**Kick-off: 18-colour dispensing machine for soft PVC and silicone**

Small factories that make keychains, patches and figures fill their moulds by hand, colour by colour. They buy one machine at a time, through dealers, and set it up themselves. We'll build them a machine that drips 18 colours of liquid PVC or silicone into open moulds. Plan for 120 a year.

**The work**
- All 18 colours must reach every point of a 300 x 300 mm mould. Two moulds up to 130 mm wide must also fit side by side.
- Moulds are 15 to 60 mm thick, and weigh up to 20 kg together.
- Travel is at least 500 mm/s, and drops land within 0.1 mm.
- Pastes vary in thickness, so each colour needs its own pressure, up to 0.6 MPa.
- One clogged colour must come out for cleaning without disturbing the others.
- The operator calls programs and purges any colour from the front, with 8 kg of tools within reach.

**The site**
- Parked, the machine passes a double door 1,350 mm wide, is no deeper than that, and stands under an extraction hood at 1,750 mm. Running, it has a bay 1,800 mm wide.
- It weighs 400 kg at most, and is rolled into place.
- Supply is 220 V single phase, 1.8 kW, with shop air at 0.4 to 0.6 MPa.
- Paste drips on everything, and sets.
- An emergency stop must halt all motion, hold up anything that could fall, and end the flow of paste.

**Our side**
We're a sheet-metal and machining shop. There is no money for dies or moulds, and two fitters build all the moving units, so variety costs us dearly. Factory cost should stay under 9,500 euros.

## Design

**What the brief comes down to**

The hard cases are 18 outlets that share one 300 mm mould, 20 kg of moulds started and stopped quickly, and shop air that may fall to 0.4 MPa. I design for 583 mm/s and 5 m/s².

**Eighteen colours over one mould**

1. *One outlet per colour.* A single outlet fed by 18 lines would need flushing at each change of colour. I put 18 needle valves in a row on one head.

2. *Pitch 22.5 mm, X travel 750 mm.* The row is 17 x 22.5 = 382.5 mm long, so all needles share 750 - 382.5 = 367 mm. A 30 mm pitch would leave only 240 mm. Holders 21 mm wide leave 1.5 mm between neighbours.

3. *The moulds move in Y, the head in X and Z.* A travelling gantry would drag the bridge and all its tubes in both directions. A table with a 400 mm stroke under a fixed bridge moves only moulds, table and saddle, about 37 kg.

4. *Each valve has its own 10 mm lift.* Otherwise 17 idle tips would run as low as the working one. A 10 mm pen cylinder pushes the valve down on a size 7 rail, and a spring lifts it. The rod only pushes, so it doesn't fight the rail.

5. *Holders clamp anywhere on a 700 mm bar.* Valves can be spread to match the cavities of a mould.

**A valve that shuts on sticky paste**

6. A spring shuts the needle and air opens it, so lost air means no flow. Shut, the spring gives 31 N against 0.6 MPa on a 4 mm needle (7.5 N) and about 10.5 N of ring friction. Air at 0.4 MPa under a 14 mm piston with a 4.5 mm stem gives 0.4 x 138 mm² = 55 N, against 35 N of spring and the friction.

7. A weep hole between the paste ring and the air ring shows a leak before paste reaches the piston.

8. The valve hangs by a spigot in its clamp. One set screw frees it, or sets its height by 1 mm either way, while the holder keeps its place on the bar.

**Fast axes without a whipping screw**

9. *Ball screws and profile rails.* Belts cost less, but stretch as the head starts and stops, and on Z a broken belt would drop the head. All three axes share one motor bracket, bearing cap, coupling, nut housing and end block. Two fitters then learn one drive, and the shop makes 360 of one bracket a year, not 120 each of three.

10. *X has a 16 mm lead.* Its screw spans 879 mm between bearings. With a root of about 13 mm it may turn at 15.1 x 10⁷ x 13 / 879² = 2,540 rpm. A 10 mm lead needs 3,000 rpm for the 500 mm/s asked; a 16 mm lead gives 583 mm/s at 2,190. The short Y screw keeps the 10 mm lead, and Z has 5 mm.

11. *Motors.*

| Axis | Motor | Thrust, 2π x torque x 0.9 / lead |
|---|---|---|
| X | 400 W, 1.27 N m | 449 N |
| Y | 400 W, 1.27 N m | 718 N |
| Z | 200 W, 0.64 N m, with brake | 724 N |

Y's load asks 37 x 5 = 185 N. With rotor and screw counted, I estimate 0.55 N m on X and Y. Peak torque is 3 x 1.27 = 3.8 N m, and the coupling takes 4. Size 20 blocks rated 17.8 kN carry a few hundred newtons.

12. *Ends of travel.* On X and Y a switch trips 8 mm before the buffers. I estimate 6 mm to stop X from full speed.

**A bridge and table that stay put**

13. Columns of 88.9 x 152.4 x 3 mm tube stand on the lowest rails and rise through the deck, so the bridge doesn't rest on sheet. The beam is 101.6 x 152.4 x 6.35 mm tube. A head of 240 N in the middle of its 829 mm span bends it 240 x 829³ / (48 x 205,000 x 9.8 x 10⁶) = 0.0014 mm.

14. The table is 15 mm aluminium, 740 x 410 mm. It overhangs the saddle by 240 mm, where 100 N along the edge bends the overhang itself about 0.06 mm; what the saddle's cheeks yield comes on top. M6 threads and plain pin holes on a 40 mm grid let the fences move. Two air pushers press mould corners toward them.

**Keeping paste out, and leading it in**

15. Fixed cover strips run through the carriage and the saddle. Bellows would take up travel at both ends and catch drips in their folds.

16. Each colour has a regulator and a gauge in a header above the bridge, and a 1 litre pressure pot behind the beam. Two drag chains each carry nine paste tubes with cables beside them, and the right one also carries the head's air. Fixed cables climb inside the columns.

17. Each half of the sloping console has 18 keys, one set for programs and one for purging. A drawer on 30 kg slides takes the tools.

**How it's made at 120 a year**

- *Cabinet, header and covers:* laser-cut sheet, folded where it needs stiffness. This needs no dies, and allows only straight bends.
- *Frame, beam and Y bed:* sawn tube and laser-cut plate, welded. Rail pads and drive seats are ground after welding, which removes the distortion.
- *Brackets, carriage, saddle and slides:* milled 6061. Rails lie against shoulders, and drives sit on dowels.
- *Valve parts:* turned stainless, with the needle hardened and ground.
- *Bought:* motors, drives, screws, rails, cylinders, solenoid banks, regulators, pots and chains.

**Assembly and service**

1. Weld the frame and skins, grind the column caps and bed seats, coat, and fit castors and feet.
2. Build the Y unit on its bed, lower it through the deck's slot, screw and dowel it, then add cover and table.
3. Build the X axis on the beam, bolt it to the columns, square it to Y, and ream and dowel it.
4. Add the Z unit and head frame, then slide the beam cover through the carriage.
5. Clamp the lifts on the bar, push the valves up into them, and level the tips.
6. Fit header, pots, drawer, electrical plate and key plates, and lay cables and tubes.

The beam cover slides off with four screws out. The left cover end comes off to change the X motor. The electrical plate leaves through the rear door.

**Check against the brief**

| Target | Verdict |
|---|---|
| 300 x 300 mm mould, all colours | Met: 351 x 372 mm between the fences and the needles' limits |
| Two moulds 130 mm wide | Met: 151 mm on the narrower side |
| Moulds 15 to 60 mm thick | Met: lowered tips work from 1 to 81 mm above the table |
| 20 kg of moulds | Met on estimate: 0.55 N m asked of the motor's 1.27 |
| 500 mm/s in travel | Met: 583 mm/s on X and Y |
| Drops within 0.1 mm | To be tested |
| Own pressure, to 0.6 MPa | Own pressure met, with a regulator for each colour; 0.6 MPa missed whenever the shop air is lower, as nothing boosts it. Before release, an air-driven booster behind the air inlet must keep the supply above 0.6 MPa and within the pots' 0.7; its size, air use and price have to be worked out |
| One colour out alone | Met: one set screw and its tubes |
| Programs and purging from the front | Met: 18 keys for each |
| 8 kg of tools | Met: 30 kg slides |
| 1,350 mm door and depth, 1,750 mm hood | Met: 1,206 mm wide over the chain loops, about 1,230 deep with the pendant's cable, 1,550 high |
| 1,800 mm bay | Met: the chain loops sweep 1,591 mm |
| 400 kg, rolled | To be checked with guards and booster, for which 400 - 334 = 66 kg is left: budget 302 kg, piece-by-piece estimate 334 kg with pots; three 120 kg castors could carry either without them, but above 3 x 120 = 360 kg stronger ones must be fitted |
| 220 V, 1.8 kW | To be tested: an estimated 8.2 A at peak is right at the limit; if it draws more, the acceleration must be lowered |
| Air from 0.4 MPa | Needles met; lifts to be tested with the booster |
| Emergency stop | To be tested: drives stop, 0.1 s later torque goes off, the Z brake sets and the valves shut |
| 9,500 euros | Not costed; served by shared drive parts, no dies, and 18 identical valves. The whole parts list, with guards and booster, has still to be priced |
| Paste that drips and sets | To be tested with paste: covers shield rails and screws, but the slots in which carriage and saddle run stay open |
| Set up by the buyer | Met without guards: it comes assembled, and needs its four feet levelled and mains and air connected; refitting the guards has to be worked out with them |

Weak spots that stay open:
- At 0.4 MPa a lift has only 31 - 7 - 16.5 - 4 - 2 = 1.5 N to spare, plus the valve's weight. The booster feeds the lifts too, and at 0.6 MPa leaves them 47 - 29.5 = 17.5 N.
- The X drive's speed limit must be set to 2,190 rpm, or the screw can whip.
- The Z buffers don't protect lowered tips: in the overrun these would strike the table. The controller's limit must hold. As moulds start at 15 mm, the lower switch and buffer must also move up by 10 mm: the tips then work from 11 mm, and meet the buffer 6 mm above the table.
- The pushers stand 20 mm high, so much thinner moulds need packing under them. A 300 mm mould leaves too little table in front for a pusher at 45 degrees, and has to be held with the three slotted straps, two in front and one at its side. Stop pins would stand 8 x 40 - 12.7 - 3 = 304 mm from the fence, and leave it 4 mm of play; the straps slide right up to it. An M6 screw at 6 N m holds each by friction with about 6 / (0.2 x 0.006) x 0.15 = 750 N, against 20 x 5 = 100 N from the mould in travel. When the Y drive stops at peak torque, at about 5 x 3.8 / 0.55 = 35 m/s², the mould pushes with 20 x 35 = 700 N, against 2 x 750 = 1,500 N from the front two. The front two stand out 38 mm over the table's edge. At 0.5 MPa a pusher gives only 128 N toward each fence, against 10 x 35 = 350 N from a 10 kg mould in such a stop; whether it seats the mould again has to be tested.

The gravest, which bars release: nothing guards the moving head, and bar and chains sweep past the cabinet's sides, so the bay must be kept clear. Before release, head, table and chains need guards with an interlocked front door, which fit the 1,800 mm bay and come off for the 1,350 mm door. Their frame, fixing and weight, and how the door's switch joins the stop circuit, have to be worked out. The model still lacks the booster and the guards with their door, and has Z's lower switch and buffer 10 mm too low.

design.py (build123d, millimetres) builds the pieces and their assembly, and ends with product, the parts list, where each made piece names the folder of its shop programs. Its other words: bodies: what moves as one, the first standing still; joins: how the copies of a body hold; joints: a tree, each at 0 in the pose drawn; stops: copies that meet at the end of a range; couples: gears, screws, belts and cables; followers: pushed along until they touch; springs: their two ends; cables: drawn only; order: each copy with the way it comes from, and how far; show: about six seconds of the product at work; carries: the load of its use; yearly: how many are made in a year; spec: the ratings, loads, sizes and flows of such a product; drives: what moves each axis; tools: tool points with their payload; unit: two parts of one bought reducer or screw. Part 1 of 5:

FILE: design.py
"""18-colour PVC and silicone dispensing machine: a mould table on Y, and a bridge whose head carries 18 needle valves on X and Z."""

import math
from functools import cache

from build123d import *


UP, DOWN, RIGHT, LEFT, BACK, FRONT = (0, 0, 1), (0, 0, -1), (1, 0, 0), (-1, 0, 0), (0, 1, 0), (0, -1, 0)
SIDES = (-1, 1)
CUT = Mode.SUBTRACT
COLOURS = 18
AXIS_NAMES, (X, Y, Z) = "XYZ", range(3)

# Stock
THIN, SKIN, PANEL, STRAP, LUG, PLATE = 1.21, 1.52, 1.9, 4.76, 6.35, 12.7  # sheet and plate
TUBE, TUBE_WALL = 50.8, 2  # frame tube
GROUND_PLATE, SEAT = 12.4, 6  # what is left of plate and lug where they are ground after welding
EDGE, LEAD_IN = 0.4, 0.5  # chamfers on turned pieces, and on seats
TIGHT, FREE_FIT = -0.02, 0.02  # a dowel's hole in the piece that keeps it, and in the one that it locates
GROMMET = 14  # hole

# Screws: pitch, clearance hole, counterbore, head diameter, key
PITCH = {2: 0.4, 3: 0.5, 4: 0.7, 5: 0.8, 6: 1, 8: 1.25, 10: 1.5, 16: 2}
CLEAR = {2: 2.4, 3: 3.4, 4: 4.5, 5: 5.5, 6: 6.6, 8: 9, 10: 11}
SINK = {2: 4.3, 3: 6.5, 4: 8, 5: 9.5, 6: 11, 8: 14}
CAP_HEAD = {2: (3.8, 1.5), 3: (5.5, 2.5), 4: (7, 3), 5: (8.5, 4), 6: (10, 5), 8: (13, 6), 10: (16, 8)}
BUTTON_HEAD = {3: (5.7, 2), 4: (7.6, 2.5), 5: (9.5, 3), 6: (10.5, 4)}
SUNK_HEAD = 13.44  # M6, ISO 10642
CLINCH = {3: (4.2, 6.3, 1.5), 4: (5.4, 7.9, 2), 5: (6.4, 8.7, 2)}  # clinch nuts in sheet: hole, body and height
RIVET_NUT = {4: (6, 0.5, 10, 4.5), 5: (7, 0.6, 11.9, 5.5)}  # rivet nuts in tube: hole, head's height, depth and thread

# Cabinet
HALF, SILL, DECK = 505, 120, 690  # half width, underside, top
SILL_STEP = 7  # the front skin ends so much higher between the legs
DEPTH = 1055
RETURN = 50  # the front and rear skins fold round the legs
OPENING_X, OPENING_Z, SPLIT_Z = 420, (217, 519), 397  # front opening; drawer above the split, panel below
GAP = 1  # round drawer and panel
PANEL_SCREWS = [(s * 405, z) for s in SIDES for z in (230, 382)]
WIRE_WINDOW = (160, 440, 620, 676)  # from the cabinet into the console
DOOR_OPENING, DOOR_LAP = (450, 250, 620), 17  # rear opening: half width, from, to
DOOR_SCREWS = [(x, z) for x in (-430, 0, 430) for z in (DOOR_OPENING[1] - DOOR_LAP / 2, DOOR_OPENING[2] + DOOR_LAP / 2)]
FAN_AT, FAN_PITCH = (280, 500), 105
INLET_AT, INLET_SCREW, SWITCH_AT, SWITCH_CUT = (380, 212), 21, (290, 212), (28.5, 22)  # mains inlet and main switch
PENDANT_SOCKET_AT, NETWORK_SOCKET_AT = (-380, 212), (-320, 212)  # in the rear skin
PENDANT, PENDANT_AT, PENDANT_HOLDER = (130, 220, 29), (500, 390), (137, 100, 34)  # teach pendant, its y and z on the left side, and its holder
FRAME_EARTH_Z, DOOR_EARTH_AT = 230, (410, 300)  # earth studs on the right column and on the door
FRAME_X, FRAME_LOW, FRAME_TOP = HALF - SKIN, SILL + PLATE, DECK - PANEL
LEG_X, LEG_Y = FRAME_X - TUBE / 2, (SKIN + TUBE / 2, DEPTH - SKIN - TUBE / 2)
INNER_X = FRAME_X - TUBE
LOW_RAIL_Z, TOP_RAIL_Z, FLOOR_Z = FRAME_LOW + TUBE / 2, FRAME_TOP - TUBE / 2, FRAME_LOW + TUBE
CORNER_PLATE = (95, 180)
FOOT_AT, CASTOR_AT = (465, 30), (460, 140)  # from the middle, and in from front or back
CASTOR_HOLES, CASTOR_H, CASTOR_WHEEL, CASTOR_TRAIL, CASTOR_PLATE = (61.5, 51.5), 100, 75, 30, 2.5
FOOT_D, FOOT_PAD, FOOT_STUD = 76, 14, 165
LAMP_AT, LAMP_RISE, LAMP_BEND, LAMP_TURN = (471, 124), 403, 118, 143  # work lamp: place, straight, radius, angle
LAMP_STUD, LAMP_HOLE = PANEL + TUBE + 8, 13  # through deck and rail
BEARER, BEARER_WALL = 25.4, 1.5  # under the edges of the deck's slot
CLAMP_AIR_AT = (440, 585)  # hole in the deck for the table's air tube

# Console
CONSOLE_OUT, CONSOLE_LOW, CONSOLE_KNEE = 95, 560, 612
SLOPE = math.degrees(math.atan2(DECK - CONSOLE_KNEE, CONSOLE_OUT))
KEY_PLATE = (154, 502, -118, -8)  # x, and y down the slope
CONSOLE_SEAM = CONSOLE_KNEE - PANEL * math.cos(math.radians(SLOPE))  # the corner weld between the slopes and the console's front
RECESS_HALF, RECESS_BACK, CENTRE_PLATE = 152, 2.5, (148, 613, 688)  # the recess between the key plates, and the plate on its back wall: x and z
KEY_WINDOW = (170, 488, -104, -26)
KEY_PLATE_SCREWS = [(x, y) for x in (161, 495) for y in (-16, -110)]
CENTRE_SCREWS = [(s * 140, z) for s in SIDES for z in (620, 680)]
KEY_FIRST, KEY_PITCH, KEY_ROWS = 258, 26.5, (-48, -86)
KEYS = [(KEY_FIRST + KEY_PITCH * i, y) for y in KEY_ROWS for i in range(COLOURS // 2)]
BIG_BUTTON, SMALL_BUTTON = (190, -68), (226, -68)  # stop and start; power lamp and lamp key
KEY_HOLE, BUTTON_HOLE = 16.2, 22.3  # IEC 60947-5-1 panel holes

# Drawer
DRAWER_Z, DRAWER_BOX, DRAWER_DEPTH, DRAWER_TRAVEL = 450, (410, 500), 372, 250  # slide height, box
SLIDE_FRONT, SLIDE_LENGTH, SLIDE_THICK = 20, 350, 12.7
SLIDE_SCREWS, BOX_SCREWS = (37, 165, 325), (70, 290)
SLIDE_X = INNER_X - TUBE - RIVET_NUT[4][1]
PULL, PULL_CUT, PULL_Z = (108, 42), (98, 32), 457

# Bridge
COLUMN, COLUMN_WALL, COLUMN_FRONT = (88.9, 152.4), 3, 610
COLUMN_X, COLUMN_Y, COLUMN_BACK = FRAME_X - COLUMN[0] / 2, COLUMN_FRONT + COLUMN[1] / 2, COLUMN_FRONT + COLUMN[1]
COLUMN_GAP = 2 * COLUMN_X - COLUMN[0]
CABLE_HOLE, COLUMN_HOLE_Z = 36, 520
CROSS_BAR, CROSS_BAR_WALL, CROSS_BAR_AT = 19.05, 1.5, (745, 874)
COVER_X, COVER_Y, COVER_Z, COVER_LIP = (-609, 541), 560, (938, 1085), 16  # blue beam cover
COVER_SHEET, COVER_END, COVER_SCREW_Y = 2.28, 9.53, COVER_Y + 10
BEAM, BEAM_WALL, BEAM_FACE = (101.6, 152.4), 6.35, 661  # tube under the cover
BEAM_Y, BEAM_Z, BEAM_BACK = BEAM_FACE + BEAM[0] / 2, COVER_Z[1] - SKIN - BEAM[1] / 2, BEAM_FACE + BEAM[0]
BEAM_LOW = BEAM_Z - BEAM[1] / 2
BEAM_ENDS = (COVER_X[0] + COVER_END + STRAP, COVER_X[1] - COVER_END - STRAP)
BEAM_BOLTS = [(a * 26, b * 28) for a in SIDES for b in SIDES]  # about each column
BEAM_DOWEL, BOLT_ACCESS, DOWEL_ACCESS = 30, 20, 14  # behind the beam's middle; holes in its top for key, reamer and drift
BEAM_END_SCREWS = [(a * 30, b * 50) for a in SIDES for b in SIDES]
X_CABLE_HOLE, RISER_X = (-545, 44), 150  # holes for the X motor's and the chains' cables
TRAY_FRONT, TRAY_SCREWS = 593, [(x, 680) for x in (-570, -300, 0, 300, 515)]

# The seats of rails, motor bracket and end block are ground in one set-up. Rails lie against shoulders, brackets and end blocks on dowels,
# and each nut housing finds its place on the screw before it is tightened.
# What the three axes share, along u from the screw's shoulder, away from the motor
SCREW_HEIGHT, PAD_HEIGHT, PAD_WIDTH, PAD_THREAD = 32, 34.5, 23.812, 13
PAD_SHOULDER, PAD_RELIEF = 3, (3.5, 0.8)  # the shoulder's height, and the wheel's relief at its foot
STACK = PAD_HEIGHT + 30  # from the bed to the top of the guide blocks
WEB = 12.5  # of carriage, saddle and Z base
HEAD_SINK = {3: 3.5, 4: 4.3, 5: 5.5, 6: 6.5}  # counterbores' depths
THREADS = dict(motor=10.5, cap=11, buffer=10, housing=12, table=14, carriage=15, piston=7.5, cover=10, lift_rail=6.5, spring=10)  # blind threads' depths
BRACKET_U, BRACKET_HALF, BRACKET_TOP, BRACKET_FLOOR = (-82, 2), 27, 62, 8
BRACKET_FLANGE, BRACKET_POCKET = 15, (-71, -20, 20, 9)  # pocket: from, to, half width, corner
BRACKET_BORES = (24, 35, 4)  # behind the bearings, round the coupling, and the depth of the motor's pilot
BRACKET_ROWS = (-61, -30)
BRACKET_SCREWS, BRACKET_DOWELS = [(u, s * 12) for u in BRACKET_ROWS for s in SIDES], [(u, 0) for u in BRACKET_ROWS]
END_DOWEL, END_DOWEL_DEPTH = 18, 7
SEAT_REACH = 62  # of the seats beyond the bracket and before the end block, for the end switches
MOTOR_SIDE, MOTOR_PILOT, MOTOR_CIRCLE, MOTOR_SHAFT = 60, 50, 70, 14  # 60 mm servo flange
MOTOR_LENGTH, BRAKE_MOTOR_LENGTH, MOTOR_FLANGE = 112, 102, 7
FIXED_BEARING, FLOATING_BEARING = (12, 28, 8), (10, 26, 8)  # 7001 and 6000
CAP_D, CAP_THICK, CAP_CIRCLE = 44, 5, 36
CAP_SEAT = BRACKET_U[1] + 0.3  # the flange stands clear, so that the spigot clamps the bearings whatever their width
SPACER_LENGTH, LOCK_NUT_LENGTH = 7, 8
COUPLING_U, COUPLING_D, COUPLING_SCREW = (-68.5, -36.5), 32, (5, 11)  # screw: in from the end, off the axis
HOUSING, HOUSING_HALF, HOUSING_LOW = 40, 27, 22
HOUSING_SCREWS = [(a * 12, b * 20) for a in SIDES for b in SIDES]
NUT_BODY, NUT_CIRCLE, NUT_FLANGE, NUT_ANGLES = 28, 38, 10, (0, 45, 135, 180, 225, 315)  # DIN 69051 nut, size 16
LEADS, NUT_LENGTHS = (16, 10, 5), (61, 57, 50)  # the long X screw has the steep lead, so that it turns below its whipping speed
BUFFER_LENGTH, BUFFERS = 25, [(s * 20, 23) for s in SIDES]
NUT_NEAR = BRACKET_U[1] + BUFFER_LENGTH + HOUSING / 2  # the housing's middle, on the buffers at the motor's end
END_BLOCK, END_HALF, END_FOOT, END_SCREW, END_SET_IN = 19, 26, (38, 12), 32, 5
CAP_BORE, SPACER_D = 23, (12.2, 17)
# Beyond each end of its travel an axis has an overrun to the buffers. The end switch trips 2 into it, and the drive stops at peak torque short of them.
OVERRUNS, TRIP = (10, 10, 5), 2
SENSOR_V, SENSOR, SENSOR_TAIL, SENSOR_SCREWS = -14, (10, 12, 8.5), (21, 3.5), (-16.5, -9.5)  # the sensing head, 1.5 under the nut housing; its tail and screws, from its middle
RAIL_20 = dict(width=20, height=17.5, waist=14.6, hole=6, head=9.5, sink=8.5, top=30, gap=4.6, wide=44, long=77.5, steel=50.5, holes=(36, 32), thread=5, deep=6, pitch=60)
RAIL_15 = dict(width=15, height=15, waist=11, hole=4.5, head=7.5, sink=5.3, top=28, gap=4.3, wide=34, long=61.4, steel=39.4, holes=(26, 26), thread=4, deep=5, pitch=60)
RAIL_7 = dict(width=7, height=4.8, waist=5.8, hole=2.4, head=4.2, sink=2.3, top=8, gap=1.5, wide=17, long=30.8, steel=21.8, holes=(13, 12), thread=2, deep=2.5, pitch=15)

# X axis
X_TRAVEL, HEAD_X = 750, -21
X_NUT_OFFSET, X_GAUGE, X_BLOCKS, X_RAIL = 30, 50, 40, 960
X_SHOULDER, X_BED = -X_TRAVEL / 2 - OVERRUNS[X] + X_NUT_OFFSET - NUT_NEAR, BEAM_FACE - SEAT
CARRIAGE_HALF, CARRIAGE_V, CARRIAGE_CHANNEL, CARRIAGE_THICK = 81, (-88, 97), (-72, 81), 34.5
CARRIAGE_SCREWS = [(s * 72, v) for s in SIDES for v in (-80, 89)]
CARRIAGE_DOWELS = [(33, -80), (-33, 89)]

# Y axis
Y_TRAVEL, TABLE_Y = 400, 200
Y_GAUGE, Y_BLOCKS, Y_RAIL = 75, 45, 620
Y_SHOULDER = TABLE_Y + Y_TRAVEL + OVERRUNS[Y] + NUT_NEAR
BED_RAIL_TOP, BED_HALF, BED_Y, BED_PLATE = 609.5, 100, (26, 745), 9.53
BED_Z = BED_RAIL_TOP + GROUND_PLATE + BED_PLATE + SEAT
BED_SEAT, BED_SEAT_Y, BED_SCREW_X = (160, 40), (SKIN + TUBE / 2, COLUMN_Y), 48
BED_SCREW_OFFSET, BED_DOWEL_X = 10, 35
Y_COVER_HALF, Y_COVER_Y, Y_COVER_TOP, Y_COVER_LIP, Y_COVER_SCREW = 112, (15, 896), 732, 15, (100, 702)
DECK_SLOT = (103, 25, 886)  # long enough to draw the Y motor off its coupling
DRIP_X, DRIP_Y, DRIP_LIP = (105, 360), (26, 860), 9
DRIP_SCREWS = [(345, s * 340) for s in SIDES] + [(150, s * 340) for s in SIDES]
SADDLE_HALF, SADDLE_LENGTH, SADDLE_HEIGHT, SADDLE_CHEEK = 130, 170, 41, 14
TABLE, TABLE_THICK = (740, 410), 15
TABLE_Z = BED_Z + STACK + SADDLE_HEIGHT
TABLE_GRID, TABLE_HOLES = 40, (18, 10)  # M6 chequerwise all over the table and under rear fence and hand valve, with plain 6 for stop pins between
TABLE_SCREWS = [(s * (SADDLE_HALF - SADDLE_CHEEK / 2), y) for s in SIDES for y in (-72, 0, 72)]
TABLE_DOWELS, TABLE_DOWEL_DEPTH = [(s * (SADDLE_HALF - SADDLE_CHEEK / 2), s * 38) for s in SIDES], 9
FENCE, FENCE_SINK = (25.4, 9.525), 6
REAR_FENCE_Y, REAR_FENCE_SCREWS = 180, (-340, -300, -20, 300, 340)
# A mould lies on each side of the side fence, within the 367 that all 18 needles reach; for one wide mould the fence goes to x = -180.
SIDE_FENCE_X, SIDE_FENCE_Y, SIDE_FENCE_LENGTH, SIDE_FENCE_SCREWS = -20, 20, 290, (-120, 40, 120)
# Each pusher presses on a mould's free corner with 181 N, 128 N toward each fence. Its slot is longer than the 57 between threads, and it turns about its screw, so it can be set to any mould.
PUSHERS, PUSHER_STROKE = [((-260, -100), -45, 85), ((180, -60), 45, 55)], 10  # its screw, its turn, and how far it stands before the screw
PUSHER, PUSHER_BORE, PUSHER_BORES, PUSHER_TIE = (44, 40, 20), 16, (-10, 10), (22, 28)  # body; pistons; the tie plate on their rods
PUSHER_PLATE, PUSHER_SLOT, PUSHER_SCREWS = (3.04, 93), (-72, 70), [(s * 15, 14.5) for s in SIDES]  # thickness and length; middle and length
PUSHER_PAD, PAD_NOTCH, PAD_LOW, PAD_SCREW_X = (40, 11, 9.53), (10, 7), 1, 15  # the notch's half width and depth
# Three straps hold a mould of 300, which is too large for the pushers; here they are set aside. Each has its screw and its turn.
STRAPS = [((340, 20), 20), ((-340, 60), 0), ((-300, 20), 0)]
HAND_VALVE_AT = (340, -160)
HAND_VALVE_SCREWS = [(HAND_VALVE_AT[0], HAND_VALVE_AT[1] + s * TABLE_GRID / 2) for s in SIDES]

# Z axis and head
Z_TRAVEL = 80
Z_SHOULDER, Z_GAUGE, Z_BLOCKS, Z_RAIL = 1068, 50, 33, 232  # the motor lifts off under the header
Z_BASE_BACK = X_BED - STACK - CARRIAGE_THICK
Z_BED = Z_BASE_BACK - WEB
Z_BASE_U, Z_PAD, Z_PAD_HALF = (BRACKET_U[0], 208), STACK - RAIL_15["top"], 11
Z_RAIL_U = Z_BASE_U[1] - Z_RAIL / 2
SLIDE_U, SLIDE_HALF, SLIDE_PLATE = (-66, 68), 102, 12
FRAME_SCREWS = [(s * 72, z) for s in SIDES for z in (1116, 1138)]  # head frame to Z base
HEAD_HALF, HEAD_FRONT, HEAD_Z = 143, 461, (985, 1272)
HEAD_BACK, HEAD_FRAME_LOW, HEAD_FRAME_BEND = 676, 1106, 9.5
HEAD_RETURN, HEAD_TOP, HEAD_FRONT_SCREWS = 22, 30, [(HEAD_FRONT + 13, z) for z in (1010, 1240)]  # flanges of the head's front
HEAD_SCREWS = [(y, 1215) for y in (580, 655)] + [(580, 1125)]
GUIDE_AT, GUIDE, GUIDE_BORE, GUIDE_SCREW, GUIDE_SINK = (648, 1133), (40, 44), 33, 16, 6  # tube guides: y and z; length and side
GUIDE_MOUTH = 1  # chamfer
BANK_Z, BANK, BANK_PITCH, BANK_SCREW = (1170, 1213), (230, 40, 52), 10.5, 108  # solenoid banks
CHAIN_Y, CHAIN_WIDE, CHAIN_THICK, CHAIN_R = 719, 73, 25, 82.5
CHAIN_FIXED, CHAIN_MOVING, CHAIN_LOOP, CHAIN_END = 238, 165, 508, 30  # ends, loop's centre with the head in the middle, end bracket
CHAIN_LOW = COVER_Z[1] + CHAIN_THICK / 2
CHAIN_SEAT = CHAIN_LOW + 2 * CHAIN_R - CHAIN_THICK / 2
CHAIN_SCREW = 15  # off the chain's middle

# Valves, with z from the needle's tip
VALVE_PITCH, TIP_Z = 22.5, 849
BAR_LENGTH, BAR_DEEP, BAR_HIGH, BAR_FRONT, BAR_LOW = 700, 19.05, 25.4, 31, 104
BAR_GROOVE, BAR_SPACER, BAR_SCREWS, BAR_SINK = (6.35, 1), (16, 22), (-90, -22.5, 22.5, 90), 12.5
BAR_SEAT, BAR_SPIGOT = (12, 2.5), (11.94, 2)  # the spacers' seats in slide and bar, and their spigots: diameter and depth
NEEDLE_Y = Z_BED - STACK - SLIDE_PLATE - BAR_SPACER[1] - BAR_DEEP - BAR_FRONT
BAR_Z = TIP_Z + BAR_LOW + BAR_HIGH / 2
LIFT, NEEDLE_LIFT = 10, 1
HOLDER_HALF, HOLDER_FRONT, HOLDER_Z, HOLDER_ARM = 10.5, -11, (88, 138), 130
HOLDER_SPINE, HOLDER_PLAY = 25, 0.3  # the seat of the lift's rail, and the jaw's play on the bar
LIFT_RAIL, LIFT_RAIL_Z, LIFT_BLOCK_Z = HOLDER_ARM - HOLDER_Z[0], (HOLDER_ARM + HOLDER_Z[0]) / 2, 114.5
CLAMP_Z, CLAMP_BACK, CLAMP_SCREW_Z, ROD_SLOT = (91, 128), HOLDER_SPINE - RAIL_7["top"], 98, (5.556, 114)  # the slot's width and floor
CLAMP_BORE, CLAMP_SINK = (10, 105), 10  # the bore's diameter and top, and the depth of the block's screws
# The return spring lifts with 10 N, and the cylinder's own with 5, against 3.3 N of valve at 5 m/s2, 4.3 N of the cylinder's seal and 2 N of tubes.
# Lowered, the two springs have 16.5 and 7 N, against 39 N of air.
RETURN_Y, SHOULDER_SCREW = 12.5, (5, 40, 4, 8, 9, 4)  # shoulder, thread and head: diameter and length of each
RETURN_SPRING = dict(wire=0.8, outer=7.6, active_coils=18, free_length=46, fitted_length=CLAMP_Z[1] + SHOULDER_SCREW[1] - HOLDER_Z[1])
VALVE_D, BODY_Z, COLLAR_D, COLLAR_Z, COLLAR_FLATS, NECK_D = 16, (24, 87), 20.5, (53, 72), 17, 18
PASTE_PORT, PASTE_FLAT, AIR_PORT = (7, 43), 15, (COLLAR_FLATS / 2, 63.5)  # M5 ports, y and z
WEEP_Z, VENT_Z, VENT_D = 54.2, 77.5, 1.5  # between the paste ring and the air ring, and over the piston
# The spring shuts with 31 N against 7.5 N of paste at 0.6 MPa and 10.5 N of the three rings' friction; 0.4 MPa of air opens with 55 N against 35 N and that friction.
SQUEEZE, VALVE_PLAY = 0.11, 0.05  # of the moving rings, and of the needle in its guide; stem and piston have twice that play
PISTON_D, PISTON_Z, PISTON_RING, TOMMY_Z = 14, (68.5, 73.5), (11, 1.5), 81.5
CAP_Z, CAP_THREAD, CAP_FLATS, CAP_POCKET = (80, 90), 16, 15, (11.6, 85.5)
NEEDLE_D, NEEDLE_RING, NEEDLE_RING_Z, NEEDLE_THREAD = 4, (2.2, 1), 49, 3
STEM_D, STEM_RING, STEM_RING_Z, STEM_LOW = 4.5, (2.7, 1), 57.5, 53
SEAT_D, SEAT_Z, NOZZLE_BORE, NOZZLE_D, NOZZLE_FLATS = 2, 20, 5.8, 15, 13
NOZZLE_PILOT, NOZZLE_RING, NOZZLE_RING_Z, NOZZLE_THREAD = 11, (8, 1.5), 27.2, 10
LUER, TIP_FLANGE = (3.95, 4.49, 6.5, 15.5), (7.8, 12, 13)  # ISO 80369-7 male cone, 6 %: diameters and heights; the flange of the tip's hub
TIP_NUT_D, TIP_NUT_Z, TIP_NUT_CONE, TIP_NUT_HOLE = 13, (10, 20.4), (9.2, 14), 6.4  # the cone's small diameter and its top
SPRING = dict(wire=1.2, outer=11, active_coils=5, free_length=20, fitted_length=CAP_POCKET[1] - PISTON_Z[1])
CYLINDER_D, CYLINDER_LENGTH, NIPPLE = 12, 71, 14  # the nipple's 0.2 orifice holds the lift to 90 mm/s
PASTE_D, TUBE_D = 6, 4  # paste and air tubes; 0.4 MPa drives 0.15 ml/s of a 3 Pa s paste from pot to tip
FITTINGS = {PASTE_D: (12, 19), TUBE_D: (10, 16.7)}  # M5 push-in fittings: across flats, and height

# Header, rear support and pots
HEADER_HALF, HEADER_FRONT, HEADER_Z, HEADER_BEVEL = 535, 500, (1283, 1550), 30
HEADER_BACK, TOWER_BACK, TOWER_SHOULDER = 800, 1040, 1200
FLOOR_STEP, FLOOR_RISE = 625, 30  # the header's floor steps up to leave 38 over the chains
TOWER_LOW, TOWER_IN = 932, HEADER_HALF - SKIN
ARCH_HALF, ARCH_RISE, ARCH_DEEP = 455, 77, 15
FASCIA_Y, FASCIA_SCREW_Z = HEADER_FRONT + PANEL + ARCH_DEEP, HEADER_Z[0] + ARCH_RISE - 7
FASCIA_CLIP = (8, 15, 9)  # half width, and its reach above and below the screw
ARCH_R = (ARCH_HALF**2 + ARCH_RISE**2) / (2 * ARCH_RISE)
DIAL_R, DIAL_STEP, KNOB_TOP, GAUGE_DROP = 1660, 2.05, 1478, 87  # the arc of knobs, and the gauges below it
DIAL_ANGLES = [math.radians(DIAL_STEP * (i - (COLOURS - 1) / 2)) for i in range(COLOURS)]
KNOBS = [(DIAL_R * math.sin(a), KNOB_TOP - DIAL_R * (1 - math.cos(a))) for a in DIAL_ANGLES]
GAUGES = [(x, z - GAUGE_DROP) for x, z in KNOBS]
REGULATOR_THREAD, GAUGE_CASE, GAUGE_BEZEL = 34, 40, 46
REGULATOR_PORTS, REGULATOR_BACK, GAUGE_BACK = [(-11, 9), (11, 9), (0, -11)], 52, 48  # in, out, gauge
TOWER_SCREWS = [(x, z) for x in (-480, -170, 170, 480) for z in (978, 1055)]
TUBE_WINDOW = (120, 1092, 1240)  # for the tubes, and to reach the solenoid banks from behind
BACK_SCREWS = [(x, z) for x in (-500, -170, 170, 500) for z in (HEADER_Z[0] + 14, HEADER_Z[1] - 14)]
MANIFOLD_AT, MANIFOLD, MANIFOLD_PITCH, MANIFOLD_SCREW = (250, 690), (200, 30, 24), 16, 90
FILTER_AT, FILTER_SCREW, FILTER_OUT, FILTER_PORT = (850, 1350), 20, 35, 32  # its axis off the wall, its ports off its axis
POT_D, POT_HIGH, POT_PITCH, POT_ROWS, POT_PORT, RACK_Z = 100, 140, 112, (828, 940), 25, 1020
POT_WALL, POT_FLOOR, POT_BOLTS = 1.2, 3, 124  # the floor bears 135 MPa at 0.7 MPa; the circle of the swing bolts
POTS = [(POT_PITCH * (i // 2 - (COLOURS // 2 - 1) / 2), POT_ROWS[i % 2]) for i in range(COLOURS)]

# Electrical plate, seen from the rear
E_PLATE, E_PLATE_Z, E_SCREW = (876, 330), 430, (31, 140)
DRIVES, DRIVE, DRIVE_SCREW = [(-210, 60), (-270, 60), (-330, 60)], (42, 150, 130), 81
CONTROLLER_AT, CONTROLLER, CONTROLLER_SCREW = (-50, 85), (170, 110, 36), (92, 40)
SUPPLY_AT, SUPPLY, SUPPLY_SCREW = (-40, -90), (159, 97, 30), (58.5, 38.5)
DIN_AT, DIN_LENGTH, DIN_SCREW = (-270, -100), 250, 116  # EN 60715 rail, 35 x 7.5
BREAKER_X, CONTACTOR_X, RELAY_X, TERMINALS_X = -85, -35, 12, 65
EARTH_AT, EARTH_WASHER = (-400, -40), 0.6
KEY_BOARDS, VALVE_BOARDS = [(140, 100), (290, 100)], [(140, -10), (290, -10)]
BOARD, BOARD_HOLES, BOARD_THICK, STANDOFF = (110, 76), (100, 66), 1.6, 10
BOARD_BUS, BOARD_FIELD, BOARD_POWER = (0, -29), (0, 29), (32, -29)  # middles of the two plugs, and of the valve board's terminals

# All screws on the three axes and the lifts, and the needles in their pistons, are set with medium threadlocker.
FASTENERS = {
    "Castor screw": ("ISO4762", 8, 12), "Panel screw": ("ISO7380", 4, 6), "Door screw": ("ISO7380", 5, 8), "Fan screw": ("ISO7380", 4, 35),
    "Key plate screw": ("ISO7380", 3, 6), "Centre plate screw": ("ISO7380", 4, 6), "Slide screw": ("ISO7380", 4, 12), "Drawer screw": ("ISO7380", 4, 6),
    "Drip tray screw": ("ISO7380", 4, 6), "Y cover screw": ("ISO7380", 4, 8), "Bed screw": ("ISO4762", 8, 20), "Beam bolt": ("ISO4762", 10, 20),
    "Cover end screw": ("ISO7380", 5, 16), "Beam cover screw": ("ISO7380", 4, 10), "Tray screw": ("ISO7380", 4, 8), "Chain screw": ("ISO7380", 5, 10),
    "X rail screw": ("ISO4762", 5, 20), "Y rail screw": ("ISO4762", 5, 20), "Z rail screw": ("ISO4762", 4, 20),
    "X block screw": ("ISO4762", 5, 12), "Y block screw": ("ISO4762", 5, 12), "Z block screw": ("ISO4762", 4, 12),
    "Bracket screw": ("ISO4762", 6, 20), "Motor screw": ("ISO4762", 5, 16), "Cap screw": ("ISO4762", 4, 14), "Coupling screw": ("ISO4762", 4, 12),
    "Nut screw": ("ISO4762", 5, 20), "Housing screw": ("ISO4762", 6, 16), "End block screw": ("ISO4762", 6, 25), "Sensor screw": ("ISO4762", 3, 8),
    "Table screw": ("ISO10642", 6, 25), "Fence screw": ("ISO4762", 6, 12), "Pusher screw": ("ISO4762", 6, 16), "Strap screw": ("ISO7380", 6, 16),
    "Hand valve screw": ("ISO4762", 6, 25), "Z base screw": ("ISO4762", 6, 25), "Head frame screw": ("ISO4762", 5, 16), "Bank screw": ("ISO4762", 4, 20),
    "Guide screw": ("ISO4762", 4, 40), "Head side screw": ("ISO7380", 4, 8), "Head cover screw": ("ISO7380", 4, 6), "Bar screw": ("ISO4762", 8, 40),
    "Holder screw": ("ISO4026", 5, 8), "Lift rail screw": ("ISO4762", 2, 6), "Lift block screw": ("ISO4762", 2, 20), "Pusher plate screw": ("ISO7380", 4, 10), "Pusher pad screw": ("ISO7380", 4, 16),
    "Tower screw": ("ISO7380", 6, 10), "Fascia screw": ("ISO7380", 4, 6), "Header back screw": ("ISO7380", 4, 6), "Manifold screw": ("ISO4762", 4, 30), "Filter screw": ("ISO7380", 5, 10),
    "Electrical plate screw": ("ISO7380", 5, 20), "Drive screw": ("ISO4762", 4, 10), "Controller screw": ("ISO4762", 4, 8), "Supply screw": ("ISO7380", 3, 8),
    "DIN rail screw": ("ISO7380", 4, 8), "Earth screw": ("ISO4762", 5, 8), "Board screw": ("ISO7380", 3, 6), "Inlet screw": ("ISO7380", 3, 8),
}
CLINCH_NUTS = {"Key plate nut": 3, "Inlet nut": 3, "Centre plate nut": 4, "Drip tray nut": 4, "Head cover nut": 4, "Header back nut": 4, "Fascia nut": 4, "Manifold nut": 4, "Door nut": 5}


# ---------------------------------------------------------------- Features, for use inside a BuildPart


def at(point, up=UP, along=None):
    """A place whose z points up, and whose x points along."""
    return Location(Plane(point, x_dir=along, z_dir=up))


def block(x0, x1, y0, y1, z0, z1, mode=Mode.ADD):
    with Locations(((x0 + x1) / 2, (y0 + y1) / 2, (z0 + z1) / 2)):
        Box(abs(x1 - x0), abs(y1 - y0), abs(z1 - z0), mode=mode)


def pins(points, way, d, length, mode=Mode.ADD):
    with Locations(*[at(p, way) for p in points]):
        Cylinder(d / 2, length, align=(Align.CENTER, Align.CENTER, Align.MIN), mode=mode)


def holes(points, way, d, depth):
    pins(points, way, d, depth, CUT)


def lead_in(point, way, d, size=LEAD_IN, slope=1):
    with Locations(at(point, way)):
        Cone(d / 2 + size, d / 2, size * slope, align=(Align.CENTER, Align.CENTER, Align.MIN), mode=CUT)


def seat(points, way, d, depth):
    """Bores of H7 with their lead-ins."""
    holes(points, way, d, depth)
    for mouth in points:
        lead_in(mouth, way, d)


def tapped(points, way, d, depth):
    """Blind tapped holes, drilled three pitches deeper than the thread."""
    holes(points, way, d, depth)
    holes(points, way, round(d - PITCH[d], 1), depth + 3 * PITCH[d])


def blind_dowel_holes(points, d, depth):
    """Reamed from below, and drilled a little deeper."""
    holes(points, UP, d + FREE_FIT, depth + 0.6)
    holes(points, UP, d - 0.2, depth + 1.3)


def counterbored(points, way, d, through, sink):
    holes(points, way, CLEAR[d], through)
    holes(points, way, SINK[d], sink)


def on(z, points):
    return [(x, y, z) for x, y in points]


def grid(x, y):
    return [(a * x, b * y) for a in SIDES for b in SIDES]


def circle(d, angles):
    return [(d / 2 * math.cos(math.radians(a)), d / 2 * math.sin(math.radians(a))) for a in angles]


def shifted(centres, offsets):
    return [(x + a, y + b) for x, y in centres for a, b in offsets]


def prism(axis, start, end, corners, mode=Mode.ADD):
    """An outline drawn along "x" (corners y, z), "y" (x, z) or "z" (x, y); a third number rounds its corner."""
    plane, way = {"x": (Plane.YZ.offset(start), RIGHT), "y": (Plane.XZ.offset(-start), BACK), "z": (Plane.XY.offset(start), UP)}[axis]
    with BuildSketch(plane) as outline:
        Polygon(*[c[:2] for c in corners], align=None)
        for u, v, radius in (c for c in corners if len(c) == 3):
            fillet(outline.vertices().sort_by_distance((u, v, 0))[0], radius)
    extrude(outline.sketch, abs(end - start), dir=Vector(way) * math.copysign(1, end - start), mode=mode)


def rectangle(u0, u1, v0, v1, radius=0):
    return [(u0, v0, radius), (u1, v0, radius), (u1, v1, radius), (u0, v1, radius)]


def fold(axis, start, end, corners, thick, radius=None):
    """Sheet whose face runs through the corners, outside the first bend; bent at an inner radius of one thickness unless one is given."""
    radius = radius or thick
    points = [Vector(*c) for c in corners]
    ways = [(b - a).normalized() for a, b in zip(points, points[1:])]
    hands = [math.copysign(1, a.cross(b).Z) for a, b in zip(ways, ways[1:])]
    normals = [Vector(-w.Y, w.X) * hands[0] for w in ways]
    mitres = [normals[0], *((a + b) / (1 + a.dot(b)) for a, b in zip(normals, normals[1:])), normals[-1]]
    inner = [tuple(p + m * thick)[:2] for p, m in zip(points, mitres)]
    outside = [corners[0], *((*c, radius + thick * (hand == hands[0])) for c, hand in zip(corners[1:-1], hands)), corners[-1]]
    inside = [inner[0], *((*c, radius + thick * (hand != hands[0])) for c, hand in zip(inner[1:-1], hands)), inner[-1]]
    prism(axis, start, end, outside + inside[::-1])


def turned(profile, mode=Mode.ADD):
    """A profile of (radius, z) revolved about z."""
    with BuildSketch(Plane.XZ) as section:
        Polygon(*profile, align=None)
    revolve(section.sketch, Axis.Z, mode=mode)


def hexagon(flats, z0, z1, mode=Mode.ADD):
    with BuildSketch(Plane.XY.offset(z0)) as outline:
        RegularPolygon(flats / 2, 6, major_radius=False)
    extrude(outline.sketch, z1 - z0, mode=mode)


def box_tube(width, height, wall, z0, z1):
    with BuildSketch(Plane.XY.offset(z0)) as section:
        RectangleRounded(width, height, 2 * wall)
        RectangleRounded(width - 2 * wall, height - 2 * wall, wall, mode=CUT)
    extrude(section.sketch, z1 - z0)


def rail_holes(length, pitch=RAIL_20["pitch"]):
    count = int((length - 12) // pitch) + 1
    return [pitch * (i - (count - 1) / 2) for i in range(count)]


def block_centres(pitch, gauge):
    return [(a * pitch, b * gauge) for b in SIDES for a in SIDES]


def block_screws(pitch, gauge, rail):
    return shifted(block_centres(pitch, gauge), grid(rail["holes"][0] / 2, rail["holes"][1] / 2))


TRAVELS = [X_TRAVEL, Y_TRAVEL, Z_TRAVEL]
END_SCREWS, END_DOWELS = ([(END_BLOCK / 2, s * v) for s in SIDES] for v in (END_SCREW, END_DOWEL))


def end_face(k):
    """Where the end block of an axis begins."""
    return NUT_NEAR + TRAVELS[k] + 2 * OVERRUNS[k] + HOUSING / 2 + BUFFER_LENGTH


def drive_screws(k):
    return BRACKET_SCREWS + shifted([(end_face(k), 0)], END_SCREWS)


def drive_dowels(k):
    return BRACKET_DOWELS + shifted([(end_face(k), 0)], END_DOWELS)


def sensors(k):
    """The middles of the two sensing heads, which the nut housing's edges pass."""
    near = NUT_NEAR + OVERRUNS[k]
    return [(near - HOUSING / 2 - TRIP, SENSOR_V), (near + TRAVELS[k] + HOUSING / 2 + TRIP, SENSOR_V)]


def sensor_screws(k):
    return shifted(sensors(k), [(u, 0) for u in SENSOR_SCREWS])


# Frames of the units. On an axis, x runs from the motor along the screw, and z rises from the seats of its drive.
CONSOLE = Pos(0, 0, DECK) * Rot(SLOPE, 0, 0)
X_AXIS = at((X_SHOULDER, X_BED, BEAM_Z), FRONT, RIGHT)
Y_AXIS = at((0, Y_SHOULDER, BED_Z), UP, FRONT)
Z_AXIS = at((HEAD_X, Z_BED, Z_SHOULDER), FRONT, DOWN)
AXES = [X_AXIS, Y_AXIS, Z_AXIS]
NUT_U = [HEAD_X + X_NUT_OFFSET - X_SHOULDER, Y_SHOULDER - TABLE_Y, NUT_NEAR + OVERRUNS[Z]]
CARRIAGE = X_AXIS * Pos(HEAD_X - X_SHOULDER, 0, STACK)
SADDLE = Y_AXIS * Pos(NUT_U[1], 0, STACK)
SLIDE = Z_AXIS * Pos(NUT_U[2], 0, STACK)
SPINDLES = [axis * at((0, 0, SCREW_HEIGHT), RIGHT, BACK) for axis in AXES]  # z along the screw, y away from the bed
TABLE_TOP = Pos(0, TABLE_Y, TABLE_Z + TABLE_THICK)
HEAD = Pos(HEAD_X, 0, 0)
VALVE_X = [VALVE_PITCH * (i - (COLOURS - 1) / 2) for i in range(COLOURS)]
VALVES = [Pos(HEAD_X + x, NEEDLE_Y, TIP_Z) for x in VALVE_X]
ELECTRICS = at((0, COLUMN_BACK + RIVET_NUT[5][1] + LUG, E_PLATE_Z), BACK, LEFT)
DRAWER_SLIDES = [at((s * SLIDE_X, SLIDE_FRONT, DRAWER_Z), (-s, 0, 0), BACK) for s in SIDES]
CORNERS = [(s, y) for y in (0, DEPTH) for s in SIDES]
LAMP_ANGLE = math.radians(LAMP_TURN)
LAMP_HEAD = Pos(*LAMP_AT, DECK) * at((LAMP_BEND * (math.cos(LAMP_ANGLE) - 1), 0, LAMP_RISE + LAMP_BEND * math.sin(LAMP_ANGLE)), (-math.sin(LAMP_ANGLE), 0, math.cos(LAMP_ANGLE)))


# ---------------------------------------------------------------- Frame: sawn tube along z, welded


def make_leg():
    with BuildPart() as leg:
        box_tube(TUBE, TUBE, TUBE_WALL, 0, FRAME_TOP - FRAME_LOW)
    return leg.part


def make_low_side_rail():
    with BuildPart() as rail:
        box_tube(TUBE, TUBE, TUBE_WALL, 0, LEG_Y[1] - LEG_Y[0] - TUBE)
    return rail.part


def make_cross_rail():
    with BuildPart() as rail:
        box_tube(TUBE, TUBE, TUBE_WALL, -INNER_X, INNER_X)
    return rail.part


def make_front_side_rail():
    with BuildPart() as rail:
        box_tube(TUBE, TUBE, TUBE_WALL, 0, COLUMN_FRONT - SKIN - TUBE)
        x, z = LAMP_AT[0] - LEG_X, LAMP_AT[1] - SKIN - TUBE
        holes([(x, -TUBE / 2, z)], BACK, LAMP_HOLE, TUBE)  # for the lamp's stud
    return rail.part


def make_rear_side_rail():
    with BuildPart() as rail:
        box_tube(TUBE, TUBE, TUBE_WALL, 0, LEG_Y[1] - TUBE / 2 - COLUMN_BACK)
    return rail.part


def make_bed_rail():
    with BuildPart() as rail:
        box_tube(TUBE, TUBE, TUBE_WALL, -COLUMN_GAP / 2, COLUMN_GAP / 2)
    return rail.part


def make_deck_bearer():
    with BuildPart() as bearer:
        box_tube(BEARER, BEARER, BEARER_WALL, 0, LEG_Y[1] - TUBE / 2 - SKIN)
    return bearer.part


def make_slide_carrier():
    with BuildPart() as carrier:
        box_tube(TUBE, TUBE, TUBE_WALL, 0, COLUMN_FRONT - SLIDE_FRONT)
        holes([(TUBE / 2, 0, z) for z in SLIDE_SCREWS], LEFT, RIVET_NUT[4][0], TUBE_WALL)
    return carrier.part


def make_column():
    """Stands on the lowest rails and rises through the deck; the cables climb inside it."""
    with BuildPart() as column:
        box_tube(*COLUMN, COLUMN_WALL, 0, BEAM_LOW - GROUND_PLATE - FLOOR_Z)
        holes([(0, COLUMN[1] / 2, COLUMN_HOLE_Z - FLOOR_Z)], FRONT, CABLE_HOLE, COLUMN_WALL)
        holes([(x, COLUMN[1] / 2, E_PLATE_Z + z - FLOOR_Z) for x, z in grid(*E_SCREW)], FRONT, RIVET_NUT[5][0], COLUMN_WALL)
    return column.part


def make_cross_bar():
    with BuildPart() as bar:
        box_tube(CROSS_BAR, CROSS_BAR, CROSS_BAR_WALL, -COLUMN_GAP / 2, COLUMN_GAP / 2)
    return bar.part


def make_column_cap():
    """Its origin lies under the middle of the beam."""
    back = COLUMN_BACK - BEAM_Y
    with BuildPart() as cap:
        prism("z", 0, GROUND_PLATE, rectangle(-COLUMN[0] / 2, COLUMN[0] / 2, back - COLUMN[1], back, 2 * COLUMN_WALL))
        holes([(0, 0, 0)], UP, CABLE_HOLE, GROUND_PLATE)
        holes(on(0, BEAM_BOLTS), UP, 10, GROUND_PLATE)
        holes([(0, BEAM_DOWEL, 0)], UP, 8 + TIGHT, GROUND_PLATE)
    return cap.part


def make_corner_plate():
    """Takes a foot and a castor; its origin is the cabinet's corner."""
    with BuildPart() as plate:
        prism("z", -PLATE / 2, PLATE / 2, rectangle(-SKIN - CORNER_PLATE[0], -SKIN, SKIN, SKIN + CORNER_PLATE[1], 2 * TUBE_WALL))
        holes([(FOOT_AT[0] - HALF, FOOT_AT[1], -PLATE / 2)], UP, 16, PLATE)
        holes(on(-PLATE / 2, shifted([(CASTOR_AT[0] - HALF, CASTOR_AT[1])], grid(CASTOR_HOLES[0] / 2, CASTOR_HOLES[1] / 2))), UP, 8, PLATE)
    return plate.part


def make_bed_seat():
    with BuildPart() as seat:
        prism("z", 0, GROUND_PLATE, rectangle(-BED_SEAT[0] / 2, BED_SEAT[0] / 2, -BED_SEAT[1] / 2, BED_SEAT[1] / 2, 3))
        holes([(s * BED_SCREW_X, BED_SCREW_OFFSET, 0) for s in SIDES], UP, 8, GROUND_PLATE)
        holes([(BED_DOWEL_X, BED_SCREW_OFFSET, 0)], UP, 6 + TIGHT, GROUND_PLATE)
    return seat.part


# ---------------------------------------------------------------- Cabinet: laser-cut and folded sheet


def make_floor():
    with BuildPart() as floor:
        block(-FRAME_X + 10, FRAME_X - 10, SKIN + 10, DEPTH - SKIN - 10, 0, THIN)
        for s in SIDES:
            for y in LEG_Y:
                block(s * (INNER_X - 5), s * HALF, y - TUBE / 2 - 5, y + TUBE / 2 + 5, 0, THIN, CUT)
            block(s * (COLUMN_GAP / 2 - 5), s * HALF, COLUMN_FRONT - 5, COLUMN_BACK + 5, 0, THIN, CUT)
    return floor.part


def make_front_skin():
    x0, x1, z0, z1 = WIRE_WINDOW
    with BuildPart() as skin:
        fold("z", SILL, FRAME_TOP - 1, [(-HALF, RETURN), (-HALF, 0), (HALF, 0), (HALF, RETURN)], SKIN)
        prism("y", 0, SKIN, rectangle(-OPENING_X, OPENING_X, *OPENING_Z, 1), CUT)
        for s in SIDES:
            prism("y", 0, SKIN, rectangle(s * x0, s * x1, z0, z1 - 10, 8), CUT)
        block(-OPENING_X, OPENING_X, 0, SKIN, SILL, SILL + SILL_STEP, CUT)
        holes([(x, 0, z) for x, z in CENTRE_SCREWS], BACK, CLINCH[4][0], SKIN)
    return skin.part


def make_rear_skin():
    half, low, high = DOOR_OPENING
    with BuildPart() as skin:
        fold("z", SILL, FRAME_TOP, [(-HALF, -RETURN), (-HALF, 0), (HALF, 0), (HALF, -RETURN)], SKIN)
        prism("y", -SKIN, 0, rectangle(-half, half, low, high, 8), CUT)
        prism("y", -SKIN, 0, rectangle(INLET_AT[0] - 16.5, INLET_AT[0] + 16.5, INLET_AT[1] - 12.5, INLET_AT[1] + 12.5, 2), CUT)  # IEC 60320 C20 inlet
        block(SWITCH_AT[0] - SWITCH_CUT[0] / 2, SWITCH_AT[0] + SWITCH_CUT[0] / 2, -SKIN, 0, SWITCH_AT[1] - SWITCH_CUT[1] / 2, SWITCH_AT[1] + SWITCH_CUT[1] / 2, CUT)
        holes([(INLET_AT[0] + s * INLET_SCREW, 0, INLET_AT[1]) for s in SIDES], FRONT, CLINCH[3][0], SKIN)
        holes([(x, 0, z) for x, z in DOOR_SCREWS], FRONT, CLINCH[5][0], SKIN)
        for (x, z), d in ((PENDANT_SOCKET_AT, KEY_HOLE), (NETWORK_SOCKET_AT, BUTTON_HOLE)):
            holes([(x, 0, z)], FRONT, d, SKIN)
    return skin.part


def make_side_skin():
    with BuildPart() as skin:
        block(-SKIN / 2, SKIN / 2, RETURN, DEPTH - RETURN, SILL, FRAME_TOP)
    return skin.part


def make_pendant_holder():
    """A pocket, welded by its three flanges to the side skin at z = 0."""
    half, (high, deep) = PENDANT_HOLDER[0] / 2, PENDANT_HOLDER[1:]
    with BuildPart() as holder:
        fold("x", 2 * SKIN - half, half - 2 * SKIN, [(0, 0), (0, deep), (high, deep)], SKIN)
        fold("y", 2 * SKIN, high, [(-half, 0), (-half, deep), (half, deep), (half, 0)], SKIN)
    return holder.part


def make_deck():
    """The deck, folded down in front to form the console's two slopes."""
    x0, x1, y0, y1 = KEY_WINDOW
    drip_y = sum(DRIP_Y) / 2
    with BuildPart() as deck:
        fold("x", -HALF, HALF, [(DEPTH, DECK), (0, DECK), (-CONSOLE_OUT, CONSOLE_KNEE)], PANEL)
        prism("z", FRAME_TOP, DECK, rectangle(-DECK_SLOT[0], DECK_SLOT[0], *DECK_SLOT[1:], 2), CUT)
        for s in SIDES:
            block(s * (COLUMN_GAP / 2 - 0.5), s * HALF, COLUMN_FRONT - 0.5, COLUMN_BACK + 0.5, FRAME_TOP, DECK, CUT)
        block(-RECESS_HALF, RECESS_HALF, -CONSOLE_OUT, RECESS_BACK, CONSOLE_LOW, DECK, CUT)
        holes([(*LAMP_AT, DECK)], DOWN, LAMP_HOLE, PANEL)
        holes([(*CLAMP_AIR_AT, DECK)], DOWN, GROMMET, PANEL)
        holes([(s * x, drip_y + y, DECK) for s in SIDES for x, y in DRIP_SCREWS], DOWN, CLINCH[4][0], PANEL)
        with BuildSketch(Plane(CONSOLE)):
            with Locations(*[(s * (x0 + x1) / 2, (y0 + y1) / 2) for s in SIDES]):
                RectangleRounded(x1 - x0, y1 - y0, 5)
            with Locations(*[(s * x, y) for s in SIDES for x, y in KEY_PLATE_SCREWS]):
                Circle(CLINCH[3][0] / 2)
        extrude(amount=-PANEL, mode=CUT)
    return deck.part


def make_console_front():
    with BuildPart() as front:
        fold("x", -HALF, HALF, [(-CONSOLE_OUT, CONSOLE_SEAM), (-CONSOLE_OUT, CONSOLE_LOW), (0, CONSOLE_LOW)], PANEL)
    return front.part


def make_recess_floor():
    with BuildPart() as floor:
        block(-RECESS_HALF, RECESS_HALF, -CONSOLE_OUT, 0, 0, SKIN)
    return floor.part


def make_console_end():
    """Closes the console at its ends, and at both sides of the recess."""
    slope = math.radians(SLOPE)
    top = DECK - PANEL / math.cos(slope)
    front = PANEL - CONSOLE_OUT
    with BuildPart() as end:
        prism("x", -SKIN / 2, SKIN / 2, [(0, top), (front, top + front * math.tan(slope), PANEL), (front, CONSOLE_LOW + PANEL, PANEL), (0, CONSOLE_LOW + PANEL)])
    return end.part


def make_panel_lug():
    (x, low), (_, high) = PANEL_SCREWS[2:]
    with BuildPart() as lug:
        prism("y", 0, STRAP, rectangle(-12, INNER_X - 8 - x, (low - high) / 2 - 12, (high - low) / 2 + 12, 3))
        holes([(0, 0, s * (high - low) / 2) for s in SIDES], BACK, 4, STRAP)
    return lug.part

def make_lower_panel():
    with BuildPart() as panel:
        prism("y", 0, SKIN, rectangle(GAP - OPENING_X, OPENING_X - GAP, OPENING_Z[0] + GAP, SPLIT_Z - GAP, 1))
        holes([(x, 0, z) for x, z in PANEL_SCREWS], BACK, CLEAR[5], SKIN)  # wide, to set its gaps
    return panel.part


def make_rear_door():
    half, low, high = DOOR_OPENING
    with BuildPart() as door:
        prism("y", 0, PANEL, rectangle(-half - DOOR_LAP, half + DOOR_LAP, low - DOOR_LAP, high + DOOR_LAP, 5))
        holes([(x, 0, z) for x, z in DOOR_SCREWS], BACK, CLEAR[5], PANEL)
        holes([(x, 0, z) for x, z in shifted([FAN_AT], grid(FAN_PITCH / 2, FAN_PITCH / 2))], BACK, CLEAR[4], PANEL)
        with BuildSketch(Plane.XZ):  # the fan's guard, too narrow for a fingertip, and the inlet for its air
            with Locations(FAN_AT, (-FAN_AT[0], low + 80)):
                with GridLocations(0, 7, 1, 13):
                    SlotOverall(92, 4)
        extrude(amount=-PANEL, mode=CUT)
    return door.part


def make_drawer_front():
    half, low, high = OPENING_X - GAP, SPLIT_Z + GAP, OPENING_Z[1] - 2 * GAP
    with BuildPart() as front:
        fold("x", 2 * SKIN - half, half - 2 * SKIN, [(15, low), (0, low), (0, high), (15, high)], SKIN)
        fold("z", low + 2 * SKIN, high - 2 * SKIN, [(-half, 15), (-half, 0), (half, 0), (half, 15)], SKIN)
        prism("y", 0, SKIN, rectangle(-PULL_CUT[0] / 2, PULL_CUT[0] / 2, PULL_Z - PULL_CUT[1] / 2, PULL_Z + PULL_CUT[1] / 2, 1), CUT)
    return front.part


def make_drawer_box():
    half, (low, high) = SLIDE_X - SLIDE_THICK, DRAWER_BOX
    with BuildPart() as box:
        fold("y", SKIN, DRAWER_DEPTH - 2 * THIN, [(-half, high), (-half, low), (half, low), (half, high)], THIN)
        fold("x", 2 * THIN - half, half - 2 * THIN, [(SKIN, low), (DRAWER_DEPTH, low), (DRAWER_DEPTH, high)], THIN)
        holes([(-half, SLIDE_FRONT + y, DRAWER_Z) for y in BOX_SCREWS], RIGHT, CLEAR[4], 2 * half)
    return box.part


def key_plate(side, small_hole):
    x0, x1, y0, y1 = KEY_PLATE
    prism("z", 0, THIN, rectangle(side * x0, side * x1, y0, y1, 2))
    holes([(side * x, y, 0) for x, y in KEYS + [small_hole]], UP, KEY_HOLE, THIN)
    holes([(side * BIG_BUTTON[0], BIG_BUTTON[1], 0)], UP, BUTTON_HOLE, THIN)
    holes([(side * x, y, 0) for x, y in KEY_PLATE_SCREWS], UP, CLEAR[3], THIN)


def make_left_key_plate():
    with BuildPart() as plate:
        key_plate(-1, SMALL_BUTTON)
    return plate.part


def make_right_key_plate():
    with BuildPart() as plate:
        key_plate(1, SMALL_BUTTON)
    return plate.part


def make_centre_plate():
    half, low, top = CENTRE_PLATE
    with BuildPart() as plate:
        prism("y", -SKIN, 0, rectangle(-half, half, low, top, 2))
        holes([(x, 0, z) for x, z in CENTRE_SCREWS], FRONT, CLEAR[4], SKIN)
    return plate.part


def make_drip_tray():
    half = (DRIP_Y[1] - DRIP_Y[0]) / 2
    with BuildPart() as tray:
        fold("y", -half, half, [(DRIP_X[0], DRIP_LIP), (DRIP_X[0], 0), (DRIP_X[1], 0)], THIN)
        holes(on(0, DRIP_SCREWS), UP, CLEAR[4], THIN)
    return tray.part


def make_electrical_plate():
    with BuildPart() as plate:
        prism("z", -LUG, 0, rectangle(-E_PLATE[0] / 2, E_PLATE[0] / 2, -E_PLATE[1] / 2, E_PLATE[1] / 2, 5))
        holes(on(0, grid(COLUMN_X - E_SCREW[0], E_SCREW[1])), DOWN, CLEAR[6], LUG)  # wide, for the welded columns
        holes(on(0, shifted(DRIVES, [(0, -DRIVE_SCREW), (0, DRIVE_SCREW)])), DOWN, 4, LUG)
        holes(on(0, shifted([CONTROLLER_AT], grid(*CONTROLLER_SCREW))), DOWN, 4, LUG)
        holes(on(0, shifted([DIN_AT], [(-DIN_SCREW, 0), (DIN_SCREW, 0)])), DOWN, 4, LUG)
        holes(on(0, shifted([SUPPLY_AT], grid(*SUPPLY_SCREW))), DOWN, CLEAR[3], LUG)
        holes(on(0, shifted(KEY_BOARDS + VALVE_BOARDS, grid(BOARD_HOLES[0] / 2, BOARD_HOLES[1] / 2))), DOWN, 3, LUG)
        holes(on(0, [EARTH_AT]), DOWN, 5, LUG)
    return plate.part


def bare_board():
    block(-BOARD[0] / 2, BOARD[0] / 2, -BOARD[1] / 2, BOARD[1] / 2, 0, BOARD_THICK)
    holes(on(0, grid(BOARD_HOLES[0] / 2, BOARD_HOLES[1] / 2)), UP, 3.2, BOARD_THICK)


def make_key_board():
    """Reads one plate of keys into the controller's serial bus."""
    with BuildPart() as board:
        bare_board()
    return board.part


def make_valve_board():
    """Switches one bank of 18 solenoids from the controller's serial bus."""
    with BuildPart() as board:
        bare_board()
    return board.part


# ---------------------------------------------------------------- Header and rear support


def make_tower_side():
    low, top = HEADER_Z
    with BuildPart() as side:
        prism("x", -SKIN / 2, SKIN / 2, [(HEADER_FRONT, low), (FLOOR_STEP, low), (FLOOR_STEP + FLOOR_RISE, low + FLOOR_RISE), (BEAM_BACK, low + FLOOR_RISE),
                                         (BEAM_BACK, TOWER_LOW), (TOWER_BACK, TOWER_LOW), (TOWER_BACK, TOWER_SHOULDER, 20),
                                         (HEADER_BACK + 70, top, 20), (HEADER_FRONT + HEADER_BEVEL, top, 2 * PANEL), (HEADER_FRONT, top - HEADER_BEVEL, 2 * PANEL)])
        holes([(-SKIN / 2, FILTER_AT[0] + s * FILTER_SCREW, FILTER_AT[1]) for s in SIDES], RIGHT, CLEAR[5], SKIN)
    return side.part


def make_tower_wall():
    """The wall behind the chains, folded forward as the header's floor."""
    low, floor, back = HEADER_Z[0] + PANEL, HEADER_Z[0] + PANEL + FLOOR_RISE, BEAM_BACK + PANEL
    half, z0, z1 = TUBE_WINDOW
    with BuildPart() as wall:
        fold("x", -TOWER_IN, TOWER_IN, [(back, TOWER_LOW), (back, floor), (FLOOR_STEP + FLOOR_RISE, floor), (FLOOR_STEP, low), (HEADER_FRONT + PANEL, low)], PANEL)
        prism("y", BEAM_BACK, BEAM_BACK + PANEL, rectangle(-half, half, z0, z1, 10), CUT)
        holes([(x, BEAM_BACK, z) for x, z in TOWER_SCREWS], BACK, CLEAR[6], PANEL)
        holes([(a * MANIFOLD_AT[0] + b * MANIFOLD_SCREW, MANIFOLD_AT[1], floor) for a in SIDES for b in SIDES], DOWN, CLINCH[4][0], PANEL)
    return wall.part


ARCH_CENTRE = HEADER_Z[0] + ARCH_RISE - ARCH_R


def make_header_face():
    low, top = HEADER_Z
    with BuildPart() as face:
        fold("x", -TOWER_IN, TOWER_IN, [(HEADER_FRONT, low), (HEADER_FRONT, top - HEADER_BEVEL), (HEADER_FRONT + HEADER_BEVEL, top), (HEADER_BACK, top), (HEADER_BACK, top - 24)], PANEL)
        holes([(0, HEADER_FRONT, ARCH_CENTRE)], BACK, 2 * ARCH_R, PANEL)
        holes([(x, HEADER_FRONT, z) for x, z in KNOBS], BACK, REGULATOR_THREAD + 0.5, PANEL)
        holes([(x, HEADER_FRONT, z) for x, z in GAUGES], BACK, GAUGE_CASE + 0.5, PANEL)
        holes([(x, HEADER_BACK, z) for x, z in BACK_SCREWS[1::2]], FRONT, CLINCH[4][0], PANEL)
    return face.part


ARCH_ANGLE = math.degrees(math.acos((HEADER_Z[0] + PANEL - ARCH_CENTRE) / ARCH_R))  # half of what the strip spans


def make_arch_strip():
    """A rolled strip that lines the arch; its origin is the arch's centre."""
    with BuildPart() as strip:
        with BuildSketch(Plane.YZ.rotated((0, -ARCH_ANGLE, 0))):
            with Locations((0, ARCH_R)):
                Rectangle(ARCH_DEEP, SKIN, align=Align.MIN)
        revolve(axis=Axis.Y, revolution_arc=2 * ARCH_ANGLE)
    return strip.part
